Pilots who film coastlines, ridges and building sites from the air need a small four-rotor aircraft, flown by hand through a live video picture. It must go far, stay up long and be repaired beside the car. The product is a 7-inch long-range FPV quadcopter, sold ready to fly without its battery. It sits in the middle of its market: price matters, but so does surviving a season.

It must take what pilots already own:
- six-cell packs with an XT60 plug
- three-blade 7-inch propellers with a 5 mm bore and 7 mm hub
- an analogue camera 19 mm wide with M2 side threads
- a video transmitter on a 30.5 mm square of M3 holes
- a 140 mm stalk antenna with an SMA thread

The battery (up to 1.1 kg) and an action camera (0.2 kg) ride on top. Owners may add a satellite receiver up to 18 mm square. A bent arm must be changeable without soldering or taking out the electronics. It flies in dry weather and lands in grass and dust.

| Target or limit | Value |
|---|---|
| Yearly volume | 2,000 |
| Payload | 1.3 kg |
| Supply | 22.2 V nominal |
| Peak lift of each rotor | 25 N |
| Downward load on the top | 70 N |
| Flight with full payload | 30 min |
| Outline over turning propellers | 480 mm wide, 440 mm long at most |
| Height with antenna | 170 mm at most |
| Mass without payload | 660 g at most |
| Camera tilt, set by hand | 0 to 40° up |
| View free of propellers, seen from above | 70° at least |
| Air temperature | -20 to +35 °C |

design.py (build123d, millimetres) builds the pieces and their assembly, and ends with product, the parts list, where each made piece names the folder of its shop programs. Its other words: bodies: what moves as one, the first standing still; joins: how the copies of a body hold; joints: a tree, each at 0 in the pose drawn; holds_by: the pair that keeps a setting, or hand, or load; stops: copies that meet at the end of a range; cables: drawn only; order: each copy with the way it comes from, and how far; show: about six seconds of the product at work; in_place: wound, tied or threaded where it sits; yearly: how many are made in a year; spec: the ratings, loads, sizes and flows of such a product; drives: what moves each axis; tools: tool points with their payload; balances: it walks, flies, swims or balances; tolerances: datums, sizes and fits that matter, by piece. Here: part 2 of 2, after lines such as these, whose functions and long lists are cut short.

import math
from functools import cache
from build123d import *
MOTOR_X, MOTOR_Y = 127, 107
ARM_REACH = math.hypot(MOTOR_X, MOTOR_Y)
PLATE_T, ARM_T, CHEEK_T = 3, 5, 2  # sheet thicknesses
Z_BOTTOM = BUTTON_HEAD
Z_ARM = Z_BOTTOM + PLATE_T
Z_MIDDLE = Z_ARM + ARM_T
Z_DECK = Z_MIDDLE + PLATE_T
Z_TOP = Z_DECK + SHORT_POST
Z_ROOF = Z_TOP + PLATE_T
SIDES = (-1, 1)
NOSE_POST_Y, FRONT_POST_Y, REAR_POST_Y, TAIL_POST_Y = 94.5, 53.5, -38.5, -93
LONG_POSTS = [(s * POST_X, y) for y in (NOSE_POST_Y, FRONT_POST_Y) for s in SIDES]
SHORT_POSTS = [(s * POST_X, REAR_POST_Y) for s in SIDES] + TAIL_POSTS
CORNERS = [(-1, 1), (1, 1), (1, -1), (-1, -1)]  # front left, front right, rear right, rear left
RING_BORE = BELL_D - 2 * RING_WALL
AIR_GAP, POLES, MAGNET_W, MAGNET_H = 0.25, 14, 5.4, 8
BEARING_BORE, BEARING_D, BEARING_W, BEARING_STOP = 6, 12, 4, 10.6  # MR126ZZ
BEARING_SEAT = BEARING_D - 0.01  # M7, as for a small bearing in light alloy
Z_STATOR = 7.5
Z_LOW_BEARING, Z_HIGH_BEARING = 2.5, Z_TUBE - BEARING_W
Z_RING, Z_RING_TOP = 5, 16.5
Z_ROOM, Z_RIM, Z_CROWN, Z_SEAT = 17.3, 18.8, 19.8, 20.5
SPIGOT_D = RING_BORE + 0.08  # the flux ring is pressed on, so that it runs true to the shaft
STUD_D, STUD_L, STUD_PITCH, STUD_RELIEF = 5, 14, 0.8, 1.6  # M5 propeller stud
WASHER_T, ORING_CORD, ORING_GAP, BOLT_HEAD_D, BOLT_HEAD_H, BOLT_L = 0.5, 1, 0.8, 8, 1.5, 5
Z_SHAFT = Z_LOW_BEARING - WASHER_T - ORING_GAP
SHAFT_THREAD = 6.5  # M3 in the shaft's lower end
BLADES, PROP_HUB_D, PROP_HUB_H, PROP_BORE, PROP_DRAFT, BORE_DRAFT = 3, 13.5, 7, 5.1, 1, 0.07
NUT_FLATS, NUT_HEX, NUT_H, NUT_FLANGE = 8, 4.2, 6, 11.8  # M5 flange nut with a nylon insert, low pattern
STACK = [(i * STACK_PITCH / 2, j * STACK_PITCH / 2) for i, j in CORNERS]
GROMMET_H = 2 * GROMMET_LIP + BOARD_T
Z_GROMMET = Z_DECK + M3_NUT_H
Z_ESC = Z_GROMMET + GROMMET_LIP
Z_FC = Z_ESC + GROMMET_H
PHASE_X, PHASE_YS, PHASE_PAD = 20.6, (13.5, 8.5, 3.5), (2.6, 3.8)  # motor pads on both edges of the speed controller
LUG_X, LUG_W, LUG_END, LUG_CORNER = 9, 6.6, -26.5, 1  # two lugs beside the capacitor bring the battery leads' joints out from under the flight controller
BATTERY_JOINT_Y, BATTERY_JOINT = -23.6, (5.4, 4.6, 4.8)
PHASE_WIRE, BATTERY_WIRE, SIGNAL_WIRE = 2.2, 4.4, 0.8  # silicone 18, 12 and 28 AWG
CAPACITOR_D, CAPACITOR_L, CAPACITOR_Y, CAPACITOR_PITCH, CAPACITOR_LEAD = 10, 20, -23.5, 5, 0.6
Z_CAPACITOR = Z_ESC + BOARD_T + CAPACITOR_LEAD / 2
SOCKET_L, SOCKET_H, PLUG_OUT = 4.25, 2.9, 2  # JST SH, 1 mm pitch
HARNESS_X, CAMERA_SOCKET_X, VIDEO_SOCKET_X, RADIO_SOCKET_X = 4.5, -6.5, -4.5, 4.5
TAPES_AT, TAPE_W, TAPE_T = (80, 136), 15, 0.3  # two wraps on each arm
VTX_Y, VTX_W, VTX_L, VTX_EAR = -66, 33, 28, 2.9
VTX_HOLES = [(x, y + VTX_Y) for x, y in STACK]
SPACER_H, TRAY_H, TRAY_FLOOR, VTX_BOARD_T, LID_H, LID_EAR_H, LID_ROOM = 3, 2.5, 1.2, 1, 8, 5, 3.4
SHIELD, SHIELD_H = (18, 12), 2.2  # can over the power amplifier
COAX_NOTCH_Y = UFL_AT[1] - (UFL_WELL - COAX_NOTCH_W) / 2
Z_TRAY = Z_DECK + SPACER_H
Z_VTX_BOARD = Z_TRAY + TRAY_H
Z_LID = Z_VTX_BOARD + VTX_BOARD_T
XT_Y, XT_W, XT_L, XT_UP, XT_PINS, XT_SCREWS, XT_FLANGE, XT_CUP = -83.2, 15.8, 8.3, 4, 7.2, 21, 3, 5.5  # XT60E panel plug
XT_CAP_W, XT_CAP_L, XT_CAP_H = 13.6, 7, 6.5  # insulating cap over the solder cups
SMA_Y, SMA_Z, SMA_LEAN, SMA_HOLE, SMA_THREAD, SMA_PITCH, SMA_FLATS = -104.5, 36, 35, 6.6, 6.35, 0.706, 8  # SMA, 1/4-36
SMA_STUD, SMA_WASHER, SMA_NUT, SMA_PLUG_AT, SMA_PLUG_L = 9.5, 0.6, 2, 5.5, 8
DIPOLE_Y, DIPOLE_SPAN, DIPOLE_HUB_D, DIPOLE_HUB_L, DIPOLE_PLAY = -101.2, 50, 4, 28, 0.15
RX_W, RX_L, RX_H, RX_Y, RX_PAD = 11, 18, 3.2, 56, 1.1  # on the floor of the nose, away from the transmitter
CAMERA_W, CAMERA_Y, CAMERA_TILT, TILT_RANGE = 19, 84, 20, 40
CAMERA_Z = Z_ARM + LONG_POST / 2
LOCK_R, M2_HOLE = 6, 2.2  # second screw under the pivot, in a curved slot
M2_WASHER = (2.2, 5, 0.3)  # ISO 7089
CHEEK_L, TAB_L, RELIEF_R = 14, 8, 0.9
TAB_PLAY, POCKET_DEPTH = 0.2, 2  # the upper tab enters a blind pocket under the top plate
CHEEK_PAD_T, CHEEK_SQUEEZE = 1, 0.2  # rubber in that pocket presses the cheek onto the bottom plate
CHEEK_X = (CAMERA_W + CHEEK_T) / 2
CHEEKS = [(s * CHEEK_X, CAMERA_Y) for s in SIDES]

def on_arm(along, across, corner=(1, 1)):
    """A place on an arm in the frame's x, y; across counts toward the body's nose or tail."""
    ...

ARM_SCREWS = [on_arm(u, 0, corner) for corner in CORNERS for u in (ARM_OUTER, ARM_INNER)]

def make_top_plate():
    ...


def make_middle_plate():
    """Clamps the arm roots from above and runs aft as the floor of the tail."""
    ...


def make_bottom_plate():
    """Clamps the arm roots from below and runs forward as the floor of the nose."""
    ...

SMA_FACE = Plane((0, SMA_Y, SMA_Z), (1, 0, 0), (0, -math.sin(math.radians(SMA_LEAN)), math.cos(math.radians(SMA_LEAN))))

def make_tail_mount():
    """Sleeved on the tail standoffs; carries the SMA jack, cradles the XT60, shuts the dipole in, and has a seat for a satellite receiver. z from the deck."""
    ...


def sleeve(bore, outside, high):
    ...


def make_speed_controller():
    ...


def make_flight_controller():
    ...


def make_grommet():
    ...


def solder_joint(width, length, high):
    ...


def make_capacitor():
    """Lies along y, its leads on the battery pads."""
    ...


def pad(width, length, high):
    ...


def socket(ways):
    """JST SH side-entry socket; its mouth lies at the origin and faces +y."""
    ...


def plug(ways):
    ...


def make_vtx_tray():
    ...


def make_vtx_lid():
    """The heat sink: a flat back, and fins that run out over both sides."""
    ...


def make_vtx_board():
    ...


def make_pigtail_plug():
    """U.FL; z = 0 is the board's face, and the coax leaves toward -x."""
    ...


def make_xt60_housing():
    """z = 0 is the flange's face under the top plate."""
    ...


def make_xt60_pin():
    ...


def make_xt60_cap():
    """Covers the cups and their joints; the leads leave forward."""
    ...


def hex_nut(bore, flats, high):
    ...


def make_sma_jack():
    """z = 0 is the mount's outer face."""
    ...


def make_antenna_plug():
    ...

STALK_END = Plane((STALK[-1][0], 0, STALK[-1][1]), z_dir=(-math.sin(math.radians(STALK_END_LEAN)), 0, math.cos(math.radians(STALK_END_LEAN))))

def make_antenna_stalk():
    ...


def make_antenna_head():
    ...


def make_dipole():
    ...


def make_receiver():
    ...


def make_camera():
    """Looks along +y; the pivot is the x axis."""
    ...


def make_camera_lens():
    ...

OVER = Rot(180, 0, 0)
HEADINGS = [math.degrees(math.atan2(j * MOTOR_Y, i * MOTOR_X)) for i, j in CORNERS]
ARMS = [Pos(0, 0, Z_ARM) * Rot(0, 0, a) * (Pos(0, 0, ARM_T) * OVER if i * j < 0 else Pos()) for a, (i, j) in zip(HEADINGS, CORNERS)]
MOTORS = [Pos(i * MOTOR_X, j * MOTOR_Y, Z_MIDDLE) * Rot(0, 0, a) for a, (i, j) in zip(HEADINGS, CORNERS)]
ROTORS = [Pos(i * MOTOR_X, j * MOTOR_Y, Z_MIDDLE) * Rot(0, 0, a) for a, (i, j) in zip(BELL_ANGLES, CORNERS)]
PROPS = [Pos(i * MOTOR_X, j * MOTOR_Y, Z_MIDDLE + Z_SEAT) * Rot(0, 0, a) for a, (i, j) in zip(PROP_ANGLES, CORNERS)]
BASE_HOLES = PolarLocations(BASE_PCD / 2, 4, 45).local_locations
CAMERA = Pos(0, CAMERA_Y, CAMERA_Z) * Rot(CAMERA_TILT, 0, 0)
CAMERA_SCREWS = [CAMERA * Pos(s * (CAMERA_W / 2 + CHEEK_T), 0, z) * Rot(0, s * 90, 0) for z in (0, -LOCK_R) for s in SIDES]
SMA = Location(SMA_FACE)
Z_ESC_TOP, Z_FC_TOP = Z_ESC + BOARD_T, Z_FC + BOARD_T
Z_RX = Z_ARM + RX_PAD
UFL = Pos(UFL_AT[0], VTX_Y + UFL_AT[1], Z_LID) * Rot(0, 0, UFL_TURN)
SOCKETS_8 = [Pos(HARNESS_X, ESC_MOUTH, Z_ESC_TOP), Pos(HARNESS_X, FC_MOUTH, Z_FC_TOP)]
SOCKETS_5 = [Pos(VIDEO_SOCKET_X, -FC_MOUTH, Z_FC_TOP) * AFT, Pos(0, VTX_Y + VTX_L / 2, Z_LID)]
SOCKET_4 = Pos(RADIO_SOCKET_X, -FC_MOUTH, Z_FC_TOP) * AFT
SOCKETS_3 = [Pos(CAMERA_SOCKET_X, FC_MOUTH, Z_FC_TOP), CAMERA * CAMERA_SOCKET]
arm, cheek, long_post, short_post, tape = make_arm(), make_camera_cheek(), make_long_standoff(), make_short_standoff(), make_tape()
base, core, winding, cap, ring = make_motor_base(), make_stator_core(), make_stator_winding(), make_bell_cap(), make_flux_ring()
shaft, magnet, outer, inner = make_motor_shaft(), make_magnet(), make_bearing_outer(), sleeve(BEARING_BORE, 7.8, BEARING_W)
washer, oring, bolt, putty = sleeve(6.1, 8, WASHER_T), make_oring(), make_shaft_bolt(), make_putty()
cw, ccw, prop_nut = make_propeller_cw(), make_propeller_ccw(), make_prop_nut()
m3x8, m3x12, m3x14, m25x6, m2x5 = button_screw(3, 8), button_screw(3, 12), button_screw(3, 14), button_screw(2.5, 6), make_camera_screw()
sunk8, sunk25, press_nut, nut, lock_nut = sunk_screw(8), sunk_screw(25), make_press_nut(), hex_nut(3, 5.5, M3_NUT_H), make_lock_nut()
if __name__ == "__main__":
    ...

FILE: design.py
    grommet, spacer, m2_washer, pin = make_grommet(), sleeve(3.2, 6, SPACER_H), sleeve(*M2_WASHER), make_xt60_pin()
    phase_joint, battery_joint = solder_joint(*PHASE_PAD, 2.6), solder_joint(*BATTERY_JOINT)
    cheek_pad = pad(CHEEK_T, TAB_L, CHEEK_PAD_T)
    socket8, socket5, plug8, plug5, plug3 = socket(8), socket(5), plug(8), plug(5), plug(3)
    assembly = Compound(children=[
        Pos(0, 0, Z_MIDDLE) * make_middle_plate(),  # Middle plate-1
        Pos(0, 0, Z_BOTTOM) * make_bottom_plate(),  # Bottom plate-1
        Pos(0, 0, Z_TOP) * make_top_plate(),  # Top plate-1
        *[place * arm for place in ARMS],  # Arm
        *[Pos(x, y, Z_DECK) * press_nut for x, y in ARM_SCREWS],  # Press nut
        *[Pos(x, y, Z_BOTTOM) * OVER * m3x14 for x, y in ARM_SCREWS[0::2]],  # Arm screw
        *[Pos(x, y, Z_BOTTOM) * OVER * m3x12 for x, y in ARM_SCREWS[1::2]],  # Arm root screw
        *[Pos(x, y, Z_ARM) * long_post for x, y in LONG_POSTS],  # Long standoff
        *[Pos(x, y, Z_DECK) * short_post for x, y in SHORT_POSTS],  # Short standoff
        *[Pos(x, y, Z_BOTTOM) * OVER * m3x8 for x, y in LONG_POSTS],  # Standoff screw
        *[Pos(x, y, Z_MIDDLE) * OVER * m3x8 for x, y in SHORT_POSTS],  # Standoff screw
        *[Pos(x, y, Z_ROOF) * sunk8 for x, y in LONG_POSTS + SHORT_POSTS],  # Deck screw
        *[place * base for place in MOTORS],  # Motor base
        *[place * hole * Pos(0, 0, -ARM_T) * OVER * m3x8 for place in MOTORS for hole in BASE_HOLES],  # Motor screw
        *[place * core for place in MOTORS],  # Stator core
        *[place * winding for place in MOTORS],  # Stator winding
        *[place * Pos(0, 0, z) * outer for place in MOTORS for z in (Z_LOW_BEARING, Z_HIGH_BEARING)],  # Bearing outer ring
        *[place * Pos(0, 0, z) * inner for place in ROTORS for z in (Z_LOW_BEARING, Z_HIGH_BEARING)],  # Bearing inner ring
        *[place * cap for place in ROTORS],  # Bell cap
        *[place * ring for place in ROTORS],  # Flux ring
        *[place * Rot(0, 0, k * 360 / POLES) * magnet for place in ROTORS for k in range(POLES)],  # Magnet
        *[place * putty for place in ROTORS],  # Balancing putty
        *[place * shaft for place in ROTORS],  # Motor shaft
        *[place * Pos(0, 0, Z_LOW_BEARING - WASHER_T) * washer for place in ROTORS],  # Shaft washer
        *[place * Pos(0, 0, Z_SHAFT + ORING_GAP / 2) * oring for place in ROTORS],  # Shaft O-ring
        *[place * Pos(0, 0, Z_SHAFT) * OVER * bolt for place in ROTORS],  # Shaft bolt
        *[place * cw for place in PROPS[0::2]],  # Propeller CW
        *[place * ccw for place in PROPS[1::2]],  # Propeller CCW
        *[place * Pos(0, 0, PROP_HUB_H) * prop_nut for place in PROPS],  # Propeller nut
        *[Rot(0, 0, a) * Pos(along, 0, Z_ARM) * tape for along in TAPES_AT for a in HEADINGS],  # Lead tape
        *[Pos(x, y, Z_MIDDLE) * OVER * sunk25 for x, y in STACK],  # Stack screw
        *[Pos(x, y, Z_DECK) * nut for x, y in STACK],  # Stack nut
        *[Pos(x, y, Z_GROMMET + k * GROMMET_H) * grommet for k in (0, 1) for x, y in STACK],  # Grommet
        *[Pos(x, y, Z_GROMMET + 2 * GROMMET_H) * lock_nut for x, y in STACK],  # Stack lock nut
        Pos(0, 0, Z_ESC) * make_speed_controller(),  # Speed controller-1
        Pos(0, 0, Z_FC) * make_flight_controller(),  # Flight controller-1
        *[Pos(i * PHASE_X, j * y, Z_ESC_TOP) * phase_joint for i, j in CORNERS for y in PHASE_YS],  # Motor lead joint
        *[Pos(s * LUG_X, BATTERY_JOINT_Y, Z_ESC_TOP) * battery_joint for s in SIDES],  # Battery lead joint
        Pos(0, CAPACITOR_Y, Z_CAPACITOR) * make_capacitor(),  # Capacitor-1
        Pos(0, CAPACITOR_Y - CAPACITOR_L / 2, Z_DECK) * pad(8, 16, Z_CAPACITOR - CAPACITOR_D / 2 - Z_DECK),  # Capacitor pad-1
        *[place * socket8 for place in SOCKETS_8],  # Harness socket
        *[place * plug8 for place in SOCKETS_8],  # Harness plug
        *[place * socket5 for place in SOCKETS_5],  # Video socket
        *[place * plug5 for place in SOCKETS_5],  # Video plug
        SOCKET_4 * socket(4),  # Signal socket-1
        SOCKET_4 * plug(4),  # Signal plug-1
        SOCKETS_3[0] * socket(3),  # Camera socket-1
        *[place * plug3 for place in SOCKETS_3],  # Camera plug
        *[Pos(x, y, Z_DECK) * spacer for x, y in VTX_HOLES],  # Transmitter spacer
        Pos(0, VTX_Y, Z_TRAY) * make_vtx_tray(),  # Transmitter tray-1
        Pos(0, VTX_Y, Z_VTX_BOARD) * make_vtx_board(),  # Transmitter board-1
        Pos(0, VTX_Y, Z_LID + SHIELD_H) * pad(*SHIELD, LID_ROOM - SHIELD_H),  # Thermal pad-1
        Pos(0, VTX_Y, Z_LID) * make_vtx_lid(),  # Transmitter heat sink-1
        *[Pos(x, y, Z_MIDDLE) * OVER * m3x14 for x, y in VTX_HOLES],  # Transmitter screw
        Pos(0, XT_Y, Z_TOP) * make_xt60_housing(),  # XT60 housing-1
        *[Pos(s * XT_PINS / 2, XT_Y, Z_TOP) * pin for s in SIDES],  # XT60 pin
        Pos(0, XT_Y, Z_TOP) * make_xt60_cap(),  # XT60 cap-1
        *[Pos(s * XT_SCREWS / 2, XT_Y, Z_ROOF) * m25x6 for s in SIDES],  # XT60 screw
        Pos(0, 0, Z_DECK) * make_tail_mount(),  # Tail mount-1
        SMA * make_sma_jack(),  # SMA jack-1
        UFL * make_pigtail_plug(),  # Pigtail plug-1
        SMA * sleeve(6.5, 10, SMA_WASHER),  # SMA washer-1
        SMA * Pos(0, 0, SMA_WASHER) * hex_nut(SMA_THREAD, SMA_FLATS, SMA_NUT),  # SMA nut-1
        SMA * make_antenna_plug(),  # Antenna plug-1
        SMA * make_antenna_stalk(),  # Antenna stalk-1
        SMA * Location(STALK_END) * make_antenna_head(),  # Antenna head-1
        Pos(0, DIPOLE_Y, Z_DECK + DIPOLE_HUB_D / 2) * make_dipole(),  # Dipole-1
        Pos(0, RX_Y, Z_RX) * make_receiver(),  # Receiver-1
        Pos(0, RX_Y, Z_ARM) * pad(RX_W - 2, RX_L - 2, RX_PAD),  # Receiver pad-1
        *[Location(Plane((s * CHEEK_X - CHEEK_T / 2, CAMERA_Y, CAMERA_Z), (0, 1, 0), (1, 0, 0))) * cheek for s in SIDES],  # Camera cheek
        *[Pos(x, y, Z_TOP + POCKET_DEPTH - CHEEK_PAD_T) * cheek_pad for x, y in CHEEKS],  # Cheek pad
        CAMERA * make_camera(),  # Camera-1
        CAMERA * make_camera_lens(),  # Camera lens-1
        *[place * m2_washer for place in CAMERA_SCREWS],  # Camera washer
        *[place * Pos(0, 0, M2_WASHER[2]) * m2x5 for place in CAMERA_SCREWS],  # Camera screw
    ])


# ================================================================ product
def copies(name, first, last=None):
    """Copies first to last; with one number."""
    return [f"{name}-{k}" for k in (range(first, last + 1) if last else range(1, first + 1))]


def tapped(d, pitch, start, end, male=False):
    return {"male": male, "d": d, "pitch": pitch, "from": list(start), "to": list(end)}


def put(names, way, travel):
    return {"put": [names] if isinstance(names, str) else names, "from": list(way), "travel": travel}


ABOVE, BELOW, FORE, BACK, RIGHT, LEFT = (0, 0, 1), (0, 0, -1), (0, 1, 0), (0, -1, 0), (1, 0, 0), (-1, 0, 0)
ROTOR_NAMES = ["front left rotor", "front right rotor", "rear right rotor", "rear left rotor"]
PROPELLERS = ["Propeller CW-1", "Propeller CCW-1", "Propeller CW-2", "Propeller CCW-2"]
SMA_OUT, SMA_IN = tuple(SMA_FACE.z_dir), tuple(-SMA_FACE.z_dir)
CAMERA_AFT = (0, -math.cos(math.radians(CAMERA_TILT)), -math.sin(math.radians(CAMERA_TILT)))


def magnets(n):
    return copies("Magnet", POLES * (n - 1) + 1, POLES * n)


def rotor(n):
    single = [f"{name}-{n}" for name in ("Bell cap", "Flux ring", "Balancing putty", "Motor shaft", "Shaft washer", "Shaft O-ring", "Shaft bolt", "Propeller nut")]
    return single + magnets(n) + copies("Bearing inner ring", 2 * n - 1, 2 * n) + [PROPELLERS[n - 1]]


def motor_joins(n):
    bearings = (2 * n - 1, 2 * n)
    return [[f"Motor shaft-{n}", f"Bell cap-{n}", "press"], [f"Flux ring-{n}", f"Bell cap-{n}", "press"], [f"Stator core-{n}", f"Motor base-{n}", "glue"],
            *[[name, f"Flux ring-{n}", "glue"] for name in (*magnets(n), f"Balancing putty-{n}")], *[[f"Bearing outer ring-{k}", f"Motor base-{n}", "press"] for k in bearings],
            *[[f"Bearing inner ring-{k}", f"Motor shaft-{n}", "press"] for k in bearings]]  # a push fit that slides by hand: the bearing's own balls keep the ring in place


def motor_steps(n):
    bearing = lambda k: [f"Bearing outer ring-{k}", f"Bearing inner ring-{k}"]
    return [{"group": f"bell {n}", "steps": [{"put": [f"Bell cap-{n}"]}, put(f"Motor shaft-{n}", BELOW, 25), put(f"Flux ring-{n}", BELOW, 20), put(magnets(n), BELOW, 18),
                                             put(f"Balancing putty-{n}", BELOW, 6)]},  # on the balancing machine, once the glue has cured
            {"group": f"motor {n}", "steps": [{"put": [f"Motor base-{n}"]}, put(bearing(2 * n - 1), BELOW, 10), put(bearing(2 * n), ABOVE, 8),
                                              put([f"Stator core-{n}", f"Stator winding-{n}"], ABOVE, 14), put(f"@bell {n}", ABOVE, 22),
                                              put(f"Shaft washer-{n}", BELOW, 6), put(f"Shaft O-ring-{n}", BELOW, 6), put(f"Shaft bolt-{n}", BELOW, 10)]}]


def lead(d, finish, *stations):
    """A cable through stations (place, direction) on the frame, or (place, direction, body)."""
    return {"d": d, "finish": finish, "through": [[s[2] if len(s) > 2 else "frame", list(s[0]), list(Vector(s[1]).normalized())] for s in stations]}


def phase_lead(corner, k):
    """From the winding, out through the base's scallop, along the arm and over the clamp plate to its pad."""
    i, j = corner
    side, flat = (1 - k) * (PHASE_WIRE + 0.1), Z_MIDDLE + PHASE_WIRE / 2 + 0.1
    at = lambda along, across, z: (*on_arm(along, across, corner), z)
    way = lambda across, z: (*on_arm(-1, across, corner), z)
    return lead(PHASE_WIRE, "black silicone", (at(ARM_REACH - 10, side, Z_MIDDLE + 4.2), way(0, -0.8)), (at(ARM_REACH - 20, side, flat), way(0, 0)),
                (at(64, side, flat), way(0, 0)), (at(44, side - 1 - 0.4 * k, Z_DECK + 3), way(-0.14 - 0.05 * k, 0.33)),
                ((i * (PHASE_X + 0.9), j * (PHASE_YS[k] + 0.9), Z_ESC_TOP + 1.4), way(-0.25 - 0.08 * k, 0)))


def plug_wire(place, ways, k):
    """Where wire k leaves a plug, and its direction."""
    start = (place * Pos(k - (ways - 1) / 2, PLUG_OUT, SOCKET_H / 2)).position
    return start, (place * Pos(k - (ways - 1) / 2, PLUG_OUT + 1, SOCKET_H / 2)).position - start


def into(station):
    return station[0], -station[1]


def harness_wire(k, colour):
    low, high = (plug_wire(place, 8, k) for place in SOCKETS_8)
    return lead(SIGNAL_WIRE, f"{colour} silicone", low, ((low[0].X, low[0].Y + 4, (low[0].Z + high[0].Z) / 2), ABOVE), into(high))


def video_wire(k, colour):
    start = plug_wire(SOCKETS_5[0], 5, 4 - k)
    return lead(SIGNAL_WIRE, f"{colour} silicone", start, ((k - 2, CAPACITOR_Y - CAPACITOR_L + 2, Z_CAPACITOR + 6.5), (0, -1, -0.2)), into(plug_wire(SOCKETS_5[1], 5, k)))


def radio_wire(k, colour):
    """Loops up behind the flight controller, runs forward over it, and drops to the receiver."""
    start, over = plug_wire(SOCKET_4, 4, k), Z_FC_TOP + 9
    x = start[0].X
    return lead(SIGNAL_WIRE, f"{colour} silicone", start, ((x, start[0].Y - 3.8, (start[0].Z + over) / 2), ABOVE), ((x, start[0].Y, over), FORE), ((x, 4, over), FORE),
                ((x - RADIO_SOCKET_X, 25, over), FORE), ((x - RADIO_SOCKET_X, 35, 22), (0, 0.25, -1)), ((x - RADIO_SOCKET_X, RX_Y - RX_L / 2, Z_RX + RX_H / 2), FORE))


def camera_wire(k, colour):
    return lead(SIGNAL_WIRE, f"{colour} silicone", plug_wire(SOCKETS_3[0], 3, k), ((k - 6.5, 36, 29), FORE), ((k - 2, 55, 22), (0.2, 1, -0.4)),
                (*into(plug_wire(SOCKETS_3[1], 3, 2 - k)), "camera"))


def battery_lead(s, colour, bow):
    """Comes soldered to the XT60; the bow lets the plug be lifted out of its cradle."""
    z = Z_TOP - XT_FLANGE - XT_CUP / 2
    return lead(BATTERY_WIRE, f"{colour} silicone", ((s * LUG_X, BATTERY_JOINT_Y - 1, Z_ESC_TOP + 2.5), BACK), ((s * 7.4, REAR_POST_Y, 26.5), (0, -1, 0.7)),
                ((s * bow, -59, z + 2.5), BACK), ((s * XT_PINS / 2, XT_Y + XT_CAP_L / 2, z), BACK), ((s * XT_PINS / 2, XT_Y + 2, z), BACK))


UFL_TAIL = (UFL * Pos(-2.6, 0, 1.6)).position
PIGTAIL = lead(1.37, "black plastic", (UFL_TAIL, UFL.x_axis.direction * -1), ((-18, VTX_Y + COAX_NOTCH_Y, UFL_TAIL.Z + 0.2), (-1, 0, 0.1)), ((-23.5, -78.5, 26), (0, -0.45, 1)),
               ((-17.5, -82, 31), (1, -0.25, 0)), ((-7, -83.5, 22), (1, -0.1, -1.1)), ((-1, -87, 17.5), (0.5, -1, -0.1)), (tuple((SMA * Pos(0, 0, -10)).position), SMA_OUT))
DIPOLE_COAX = lead(1.13, "black plastic", ((RX_W / 2 - 1, RX_Y - RX_L / 2, Z_RX + RX_H / 2), BACK), ((8, 35, 22), (0.1, -0.25, 1)), ((9, 23, 36), BACK), ((8.5, -41, 37), BACK),
                   ((14, -54, 34), (0.6, -1, -0.4)), ((23.5, -74, 27), (0, -1, -0.5)), ((16, -82, 26.5), (-1, -0.4, 0)), ((7, -84, 20), (-0.7, -0.2, -1)), ((2, -89, 14.5), (-0.2, -1, -0.1)),
                   ((2, DIPOLE_Y + DIPOLE_HUB_D + 0.5, Z_DECK + DIPOLE_HUB_D / 2), BACK))

CARBON = {"material": "phenolic laminate", "finish": "#1b1d1f plastic"}
STATOR = "wound stator 2807, 12 slots, 1300 KV, 25.2 V 42 A, 18 AWG leads"
PROPELLER = "three-blade FPV propeller 7 x 3.5 in, polycarbonate, 5 mm bore, balanced"  # the catalogue size that owners buy as a spare
BEARING = "ball bearing MR126ZZ, 6 x 12 x 4"
XT60 = "XT60E-M panel battery connector with cap and two 12 AWG leads, 60 A, 180 A burst"
ANTENNA = "5.8 GHz circularly polarised stalk antenna, SMA, 140 mm"
CAMERA_UNIT = "analogue FPV camera, 19 mm, 1200 TVL, 5 V 0.6 W"
LOCKED = "with thread lock patch"

product = {
    "name": "7-inch long-range FPV quadcopter",
    "yearly": 2000,
    "pieces": {
        "Middle plate": {"folder": "middle_plate", **CARBON},
        "Bottom plate": {"folder": "bottom_plate", **CARBON},
        "Top plate": {"folder": "top_plate", **CARBON},
        "Arm": {"folder": "arm", "material": "aluminium 7075-T6", "finish": "black anodised"},
        "Camera cheek": {"folder": "camera_cheek", **CARBON},
        "Long standoff": {"folder": "long_standoff", "material": "aluminium 6061-T6", "finish": "black anodised"},
        "Short standoff": {"folder": "short_standoff", "material": "aluminium 6061-T6", "finish": "black anodised"},
        "Tail mount": {"folder": "tail_mount", "material": "PETG", "finish": "black plastic"},
        "Motor base": {"folder": "motor_base", "material": "aluminium 7075-T6", "finish": "black anodised"},
        "Bell cap": {"folder": "bell_cap", "material": "aluminium 7075-T6", "finish": "black anodised"},
        "Flux ring": {"folder": "flux_ring", "material": "mild steel S235", "finish": "blackened steel"},
        "Motor shaft": {"folder": "motor_shaft", "material": "stainless steel 420", "finish": "stainless steel",
                        "threads": [tapped(STUD_D, STUD_PITCH, (0, 0, Z_SEAT + STUD_RELIEF), (0, 0, Z_SEAT + STUD_L), male=True), tapped(3, 0.5, (0, 0, Z_SHAFT), (0, 0, Z_SHAFT + SHAFT_THREAD))]},
        "Speed controller": {"folder": "speed_controller", "material": "FR4", "finish": "black plastic"},
        "Flight controller": {"folder": "flight_controller", "material": "FR4", "finish": "#14304f plastic"},
        "Transmitter tray": {"folder": "vtx_tray", "material": "aluminium 6061-T6", "finish": "gold anodised"},
        "Transmitter heat sink": {"folder": "vtx_lid", "material": "aluminium 6061-T6", "finish": "gold anodised"},
        "Propeller CW": {"bought": f"{PROPELLER}, clockwise", "material": "PC", "finish": "#46585c plastic", "grams": 6.6},
        "Propeller CCW": {"bought": f"{PROPELLER}, anticlockwise", "material": "PC", "finish": "#46585c plastic", "grams": 6.6},
        "Stator core": {"bought": STATOR, "material": "silicon steel", "finish": "#1f3a2c paint", "grams": 11},
        "Stator winding": {"bought": STATOR, "material": "copper", "finish": "copper", "grams": 9},
        "Magnet": {"bought": "arc magnet N52H, 8 x 5.4 x 1.1", "material": "neodymium", "finish": "nickel", "grams": 0.36},
        "Balancing putty": {"bought": "two-part epoxy balancing putty", "material": "epoxy", "finish": "blue plastic", "grams": 0.02},
        "Bearing outer ring": {"bought": BEARING, "material": "bearing steel", "finish": "steel", "grams": 1.2},
        "Bearing inner ring": {"bought": BEARING, "material": "bearing steel", "finish": "steel", "grams": 0.5},
        "Shaft washer": {"bought": "shim washer 6 x 8 x 0.5, brass", "material": "brass", "finish": "brass", "grams": 0.1},
        "Shaft O-ring": {"bought": "ORING 6x1"},
        "Shaft bolt": {"bought": f"wafer head socket screw M3 x 5, head 8, {LOCKED}", "material": "steel", "finish": "blackened steel", "grams": 0.8,
                       "threads": [tapped(3, 0.5, (0, 0, 0), (0, 0, -BOLT_L), male=True)]},
        "Propeller nut": {"bought": "flange lock nut M5 with nylon insert, low pattern, class 8, zinc plated", "material": "steel, class 8", "finish": "zinc steel", "grams": 2.1,
                          "threads": [tapped(STUD_D, STUD_PITCH, (0, 0, 0), (0, 0, NUT_H))]},
        "Press nut": {"bought": "CLINCH M3", "finish": "blackened steel"},  # the knurled broaching kind that is made for laminates
        "Arm screw": {"bought": f"ISO7380 M3x14 {LOCKED}", "finish": "blackened steel"},
        "Arm root screw": {"bought": f"ISO7380 M3x12 {LOCKED}", "finish": "blackened steel"},  # ends in its nut, clear of the speed controller
        "Standoff screw": {"bought": f"ISO7380 M3x8 {LOCKED}", "finish": "blackened steel"},
        "Deck screw": {"bought": f"ISO10642 M3x8 {LOCKED}", "finish": "blackened steel"},
        "Motor screw": {"bought": f"ISO7380 M3x8 {LOCKED}", "finish": "blackened steel"},
        "Stack screw": {"bought": f"ISO10642 M3x25 {LOCKED}", "finish": "blackened steel"},
        "Stack nut": {"bought": "ISO4032 M3"},
        "Stack lock nut": {"bought": "ISO10511 M3"},
        "Transmitter screw": {"bought": f"ISO7380 M3x14 {LOCKED}", "finish": "blackened steel"},
        "XT60 screw": {"bought": f"ISO7380 M2.5x6 {LOCKED}", "finish": "blackened steel"},
        "Camera washer": {"bought": "ISO7089 M2", "finish": "blackened steel"},
        "Camera screw": {"bought": f"ISO4762 M2x5 {LOCKED}", "finish": "blackened steel"},
        "Transmitter spacer": {"bought": "round spacer M3 x 3, bore 3.2, outside 6, nylon", "material": "nylon", "finish": "black plastic", "grams": 0.07},
        "Grommet": {"bought": "silicone damping grommet M3 for a 4 mm hole", "material": "silicone", "finish": "blue rubber", "grams": 0.14},
        "Lead tape": {"bought": "cloth harness tape, 15 mm", "material": "fabric", "finish": "black fabric", "grams": 0.15},
        "Motor lead joint": {"bought": "solder Sn96.5Ag3Cu0.5", "material": "tin", "finish": "chrome", "grams": 0.12},
        "Battery lead joint": {"bought": "solder Sn96.5Ag3Cu0.5, heavy", "material": "tin", "finish": "chrome", "grams": 0.6},
        "Capacitor": {"bought": "low-ESR electrolytic capacitor 1000 uF 35 V, 10 x 20", "material": "aluminium", "finish": "black plastic", "grams": 2.8},
        "Capacitor pad": {"bought": "double-sided foam tape 3 mm", "material": "foam", "finish": "grey foam", "grams": 0.2},  # squeezed by a quarter
        "Receiver pad": {"bought": "double-sided foam tape 1.1 mm", "material": "foam", "finish": "grey foam", "grams": 0.1},
        "Cheek pad": {"bought": "self-adhesive EPDM strip 2 x 1, 60 Shore A", "material": "rubber", "finish": "black rubber", "grams": 0.02},
        "Thermal pad": {"bought": "thermal pad 18 x 12 x 1.5, 6 W/mK", "material": "silicone", "finish": "grey rubber", "grams": 0.9},  # squeezed by a fifth
        "Harness socket": {"bought": "JST SH socket SM08B-SRSS-TB, 8 ways", "material": "nylon and tinned brass", "finish": "white plastic", "grams": 0.2},
        "Video socket": {"bought": "JST SH socket SM05B-SRSS-TB, 5 ways", "material": "nylon and tinned brass", "finish": "white plastic", "grams": 0.14},
        "Signal socket": {"bought": "JST SH socket SM04B-SRSS-TB, 4 ways", "material": "nylon and tinned brass", "finish": "white plastic", "grams": 0.12},
        "Camera socket": {"bought": "JST SH socket SM03B-SRSS-TB, 3 ways", "material": "nylon and tinned brass", "finish": "white plastic", "grams": 0.1},
        "Harness plug": {"bought": "JST SH plug SHR-08V-S-B, 8 ways", "material": "nylon", "finish": "white plastic", "grams": 0.12},
        "Video plug": {"bought": "JST SH plug SHR-05V-S-B, 5 ways", "material": "nylon", "finish": "white plastic", "grams": 0.08},
        "Signal plug": {"bought": "JST SH plug SHR-04V-S-B, 4 ways", "material": "nylon", "finish": "white plastic", "grams": 0.07},
        "Camera plug": {"bought": "JST SH plug SHR-03V-S-B, 3 ways", "material": "nylon", "finish": "white plastic", "grams": 0.06},
        "Transmitter board": {"bought": "5.8 GHz 2.5 W video transmitter module, 9 V 9 W, 30.5 mm holes", "material": "FR4", "finish": "black plastic", "grams": 6},
        "Receiver": {"bought": "2.4 GHz ExpressLRS receiver module, 5 V 0.3 W, in heat-shrink", "material": "FR4", "finish": "black plastic", "grams": 1.5},
        "Dipole": {"bought": "2.4 GHz T dipole antenna with coax", "material": "wire in plastic", "finish": "black plastic", "grams": 1.5},
        "XT60 housing": {"bought": XT60, "material": "nylon", "finish": "#e0a014 plastic", "grams": 2.5,
                         "threads": [tapped(2.5, 0.45, (s * XT_SCREWS / 2, 0, 0), (s * XT_SCREWS / 2, 0, -XT_FLANGE)) for s in SIDES]},
        "XT60 pin": {"bought": XT60, "material": "brass", "finish": "gold", "grams": 1.2},
        "XT60 cap": {"bought": XT60, "material": "nylon", "finish": "black plastic", "grams": 0.4},
        "Pigtail plug": {"bought": "U.FL plug, crimped on the pigtail", "material": "brass", "finish": "gold", "grams": 0.05},
        "SMA jack": {"bought": "SMA bulkhead jack with U.FL pigtail", "material": "brass", "finish": "gold", "grams": 3,
                     "threads": [tapped(SMA_THREAD, SMA_PITCH, (0, 0, 0), (0, 0, SMA_STUD), male=True)]},
        "SMA washer": {"bought": "SMA lock washer 6.5 x 10", "material": "brass", "finish": "gold", "grams": 0.2},
        "SMA nut": {"bought": "SMA panel nut 1/4-36", "material": "brass", "finish": "gold", "grams": 0.4, "threads": [tapped(SMA_THREAD, SMA_PITCH, (0, 0, 0), (0, 0, SMA_NUT))]},
        "Antenna plug": {"bought": ANTENNA, "material": "brass", "finish": "gold", "grams": 3, "threads": [tapped(SMA_THREAD, SMA_PITCH, (0, 0, SMA_PLUG_AT), (0, 0, SMA_STUD))]},
        "Antenna stalk": {"bought": ANTENNA, "material": "copper coax in a sleeve", "finish": "black plastic", "grams": 6},
        "Antenna head": {"bought": ANTENNA, "material": "PC", "finish": "black plastic", "grams": 2.5},
        "Camera": {"bought": CAMERA_UNIT, "material": "aluminium and plastic", "finish": "black plastic", "grams": 8,
                   "threads": [tapped(2, 0.4, (s * CAMERA_W / 2, 0, z), (s * (CAMERA_W / 2 - 4), 0, z)) for s in SIDES for z in (0, -LOCK_R)]},
        "Camera lens": {"bought": CAMERA_UNIT, "material": "glass", "finish": "clear", "grams": 0.5},
    },
    "bodies": {"frame": ["Middle plate-1"], **{name: rotor(k + 1) for k, name in enumerate(ROTOR_NAMES)},
               "camera": ["Camera-1", "Camera lens-1", "Camera plug-2", *copies("Camera washer", 4), *copies("Camera screw", 4)]},
    "joins": [*[join for n in (1, 2, 3, 4) for join in motor_joins(n)],
              *[[name, "Middle plate-1", "press"] for name in copies("Press nut", 8)],
              *[[name, "Speed controller-1", "solder"] for name in (*copies("Motor lead joint", 12), *copies("Battery lead joint", 2), "Capacitor-1", "Harness socket-1")],
              *[[name, "Flight controller-1", "solder"] for name in ("Harness socket-2", "Video socket-1", "Signal socket-1", "Camera socket-1")],
              ["Video socket-2", "Transmitter board-1", "solder"],  # the module is sold with this socket on it
              # the plugs hold by their friction locks and pull out by hand
              *[[f"Harness plug-{k}", f"Harness socket-{k}", "press"] for k in (1, 2)], *[[f"Video plug-{k}", f"Video socket-{k}", "press"] for k in (1, 2)], ["Signal plug-1", "Signal socket-1", "press"],
              ["Camera plug-1", "Camera socket-1", "press"], ["Camera plug-2", "Camera-1", "press"], ["Pigtail plug-1", "Transmitter board-1", "press"],
              *[[name, "Bottom plate-1", "press"] for name in copies("Camera cheek", 2)], *[[name, "Top plate-1", "glue"] for name in copies("Cheek pad", 2)],
              *[["Tail mount-1", name, "press"] for name in copies("Short standoff", 3, 4)], *[[name, "XT60 housing-1", "press"] for name in copies("XT60 pin", 2)],
              ["Capacitor pad-1", "Middle plate-1", "glue"], ["Capacitor-1", "Capacitor pad-1", "glue"], ["Receiver pad-1", "Bottom plate-1", "glue"], ["Receiver-1", "Receiver pad-1", "glue"],
              ["Thermal pad-1", "Transmitter heat sink-1", "glue"],  # only tacky: the lid's screws squeeze it
              *[[name, f"Arm-{k % 4 + 1}", "glue"] for k, name in enumerate(copies("Lead tape", 8))]],

    "joints": [*[{"name": name, "type": "hinge", "on": "frame", "moves": name, "at": [i * MOTOR_X, j * MOTOR_Y, Z_MIDDLE + Z_STATOR], "axis": [0, 0, i * j]}
                 for name, (i, j) in zip(ROTOR_NAMES, CORNERS)],
               {"name": "camera tilt", "type": "hinge", "on": "frame", "moves": "camera", "at": [0, CAMERA_Y, CAMERA_Z], "axis": [1, 0, 0],
                "range": [-CAMERA_TILT, TILT_RANGE - CAMERA_TILT], "holds_by": ["Camera screw-3", "Camera cheek-1"]}],
    "stops": [{"joint": "camera tilt", "at": at, "between": ["Camera screw-3", "Camera cheek-1"]} for at in (-CAMERA_TILT, TILT_RANGE - CAMERA_TILT)],
    # 7.3 mN m an ampere: 19 A running, 42 A at peak; 21,500 rpm
    "drives": [{"joint": name, "by": [f"Stator core-{k + 1}", f"Flux ring-{k + 1}"], "rated": 0.14, "peak": 0.3, "speed": 129000, "brake": False} for k, name in enumerate(ROTOR_NAMES)],
    "tools": [{"on": "Top plate-1", "at": [0, 0, Z_ROOF], "payload_kg": 1.3}],  # battery and action camera, which the pilot brings and straps on
    "balances": True,
    # the bearings' seats and the flux ring's press fit are held about their drawn sizes, so that they grip in the cold and at speed
    "tolerances": {"Motor base": {"features": [{"at": [BEARING_SEAT / 2, 0, z + BEARING_W / 2], "size": "JS7"} for z in (Z_LOW_BEARING, Z_HIGH_BEARING)]},
                   "Bell cap": {"features": [{"at": [SPIGOT_D / 2, 0, Z_RING_TOP - 1], "size": "js8"}]},
                   "Flux ring": {"features": [{"at": [RING_BORE / 2, 0, Z_RING_TOP - 1], "size": "JS8"}]}},
    # Supply rails:
    #   VBAT 22.2 V (25.2 V full), from the six-cell pack through the XT60 and two 12 AWG leads: 16 A in hover, 170 A for seconds;
    #     no fuse, as on all such aircraft: the keyed plug bars a reversed pack, and the flight controller watches current and voltage
    #   9 V 1 A and 5 V 0.4 A from two step-down converters (3 A each) on the flight controller, 0.7 A through the harness; 3.3 V from a regulator on each board
    #   4.5 V 0.4 A for processor and receiver, through one diode from 5 V and another from USB, so that the port feeds nothing back
    # Loads and inputs:
    #   four motors: one bridge of the speed controller each, three 18 AWG leads along the arm, 42 A at peak on 1.4 milliohm transistors; the idle phase's back-EMF,
    #     compared with a resistor star, gives the position; all bridges are cut back at 175 A together; no brakes or encoders
    #   speed controller: four DShot lines, current signal and telemetry, in the eight-wire harness
    #   camera: 5 V, ground and video, three wires to the flight controller
    #   video transmitter: 9 V, its return, the video's ground, video and control, five wires; pigtail to the SMA jack and the stalk
    #   receiver: 4.5 V, ground and a serial pair, four wires; coax to the dipole
    #   gyro and barometer sit on the flight controller; its left edge has pads (4.5 V, ground, a serial pair, I2C, a switched beeper line)
    #     for the satellite receiver with compass and the beeper that the owner may add
    #   stop: the radio's arming switch and the failsafe cut all four bridges; pulling the XT60 isolates the aircraft
    "cables": [*[phase_lead(corner, k) for corner in CORNERS for k in range(3)], battery_lead(1, "red", 8), battery_lead(-1, "black", 5),
               *[harness_wire(k, c) for k, c in enumerate(("black", "red", "white", "white", "white", "white", "yellow", "blue"))],
               *[video_wire(k, c) for k, c in enumerate(("red", "black", "black", "yellow", "green"))],
               *[radio_wire(k, c) for k, c in enumerate(("red", "black", "white", "green"))],
               *[camera_wire(k, c) for k, c in enumerate(("red", "black", "yellow"))], PIGTAIL, DIPOLE_COAX],
    "order": [
        *[step for n in (1, 2, 3, 4) for step in motor_steps(n)],
        {"group": "speed controller", "steps": [{"put": ["Speed controller-1"]}, put("Harness socket-1", ABOVE, 6), put(copies("Grommet", 4), ABOVE, 8)]},
        {"group": "flight controller", "steps": [{"put": ["Flight controller-1"]}, put(["Harness socket-2", "Video socket-1", "Signal socket-1", "Camera socket-1"], ABOVE, 6),
                                                 put(copies("Grommet", 5, 8), ABOVE, 8)]},
        {"group": "nose floor", "steps": [{"put": ["Bottom plate-1"]}, put(copies("Long standoff", 4), ABOVE, 10), put(copies("Standoff screw", 4), BELOW, 12)]},
        {"group": "camera", "steps": [{"put": ["Camera-1", "Camera lens-1"]}, put("Camera plug-2", CAMERA_AFT, 8), put("Camera cheek-1", LEFT, 8), put("Camera cheek-2", RIGHT, 8),
                                      *[put([f"{name}-{k}", f"{name}-{k + 2}"], way, 8) for k, way in ((1, LEFT), (2, RIGHT)) for name in ("Camera washer", "Camera screw")]]},
        {"group": "tail", "steps": [{"put": ["Tail mount-1"]}, put("SMA jack-1", SMA_IN, 14) | {"path": [list(Vector(SMA_IN) * 13), [0, 25, 0]]},
                                    put("SMA washer-1", SMA_OUT, 14), put("SMA nut-1", SMA_OUT, 14)]},
        {"group": "roof", "steps": [{"put": ["Top plate-1"]}, put(copies("Cheek pad", 2), BELOW, 6)]},
        {"put": ["Middle plate-1"]}, put(copies("Press nut", 8), ABOVE, 6), put(copies("Stack screw", 4), BELOW, 28), put(copies("Stack nut", 4), ABOVE, 26),
        put(copies("Short standoff", 4), ABOVE, 10), put(copies("Standoff screw", 5, 8), BELOW, 12),
        *[put(f"Arm-{k}", BELOW, 12) for k in (1, 2, 3, 4)], put("@nose floor", BELOW, 45), put([*copies("Arm screw", 4), *copies("Arm root screw", 4)], BELOW, 18),
        *[put(f"@motor {n}", ABOVE, 12) for n in (1, 2, 3, 4)], put(copies("Motor screw", 16), BELOW, 14),
        put("@speed controller", ABOVE, 26), put(copies("Motor lead joint", 12), ABOVE, 10),
        put("Capacitor pad-1", ABOVE, 30), put("Capacitor-1", ABOVE, 28), {"put": copies("Lead tape", 8), "in_place": "wound"},
        put("Harness plug-1", FORE, 8), put("@flight controller", ABOVE, 18), put(copies("Stack lock nut", 4), ABOVE, 10),
        put(copies("Transmitter spacer", 4), ABOVE, 30), put("Transmitter tray-1", ABOVE, 28), put("Transmitter board-1", ABOVE, 25), put("Video socket-2", ABOVE, 22),
        put("Thermal pad-1", ABOVE, 20), put("Transmitter heat sink-1", ABOVE, 22), put(copies("Transmitter screw", 4), BELOW, 18),
        put("Receiver pad-1", ABOVE, 38), put("Receiver-1", ABOVE, 38), put("Dipole-1", ABOVE, 30), put("@tail", ABOVE, 30), put("Pigtail plug-1", ABOVE, 20),
        put(["XT60 housing-1", *copies("XT60 pin", 2), "XT60 cap-1"], ABOVE, 14), put(copies("Battery lead joint", 2), ABOVE, 22), put("@camera", ABOVE, 42),
        put(["Harness plug-2", "Camera plug-1"], FORE, 8), put(["Video plug-1", "Signal plug-1"], BACK, 8), put("Video plug-2", FORE, 5),
        put("@roof", ABOVE, 15), put([*copies("Deck screw", 8), *copies("XT60 screw", 2)], ABOVE, 12),
        put(["Antenna plug-1", "Antenna stalk-1", "Antenna head-1"], SMA_OUT, 12), put(PROPELLERS, ABOVE, 18), put(copies("Propeller nut", 4), ABOVE, 10),
    ],
    "show": [{"move": {"camera tilt": -CAMERA_TILT}, "seconds": 0.6}, {"move": {"camera tilt": 10}, "seconds": 0.8},
             {"move": dict.fromkeys(ROTOR_NAMES, 360), "seconds": 1.2}, {"move": dict.fromkeys(ROTOR_NAMES, 2160), "seconds": 2, "steady": True},
             {"move": dict(zip(ROTOR_NAMES, (3960, 3240, 3960, 3240))), "seconds": 1.6, "steady": True}],
    "spec": {"grams": 550, "volts": 22.2,
             "loads": [{"on": "Top plate-1", "newtons": 70, "way": list(BELOW)}, *[{"on": name, "newtons": 25, "way": list(ABOVE)} for name in copies("Motor base", 4)]]},
}
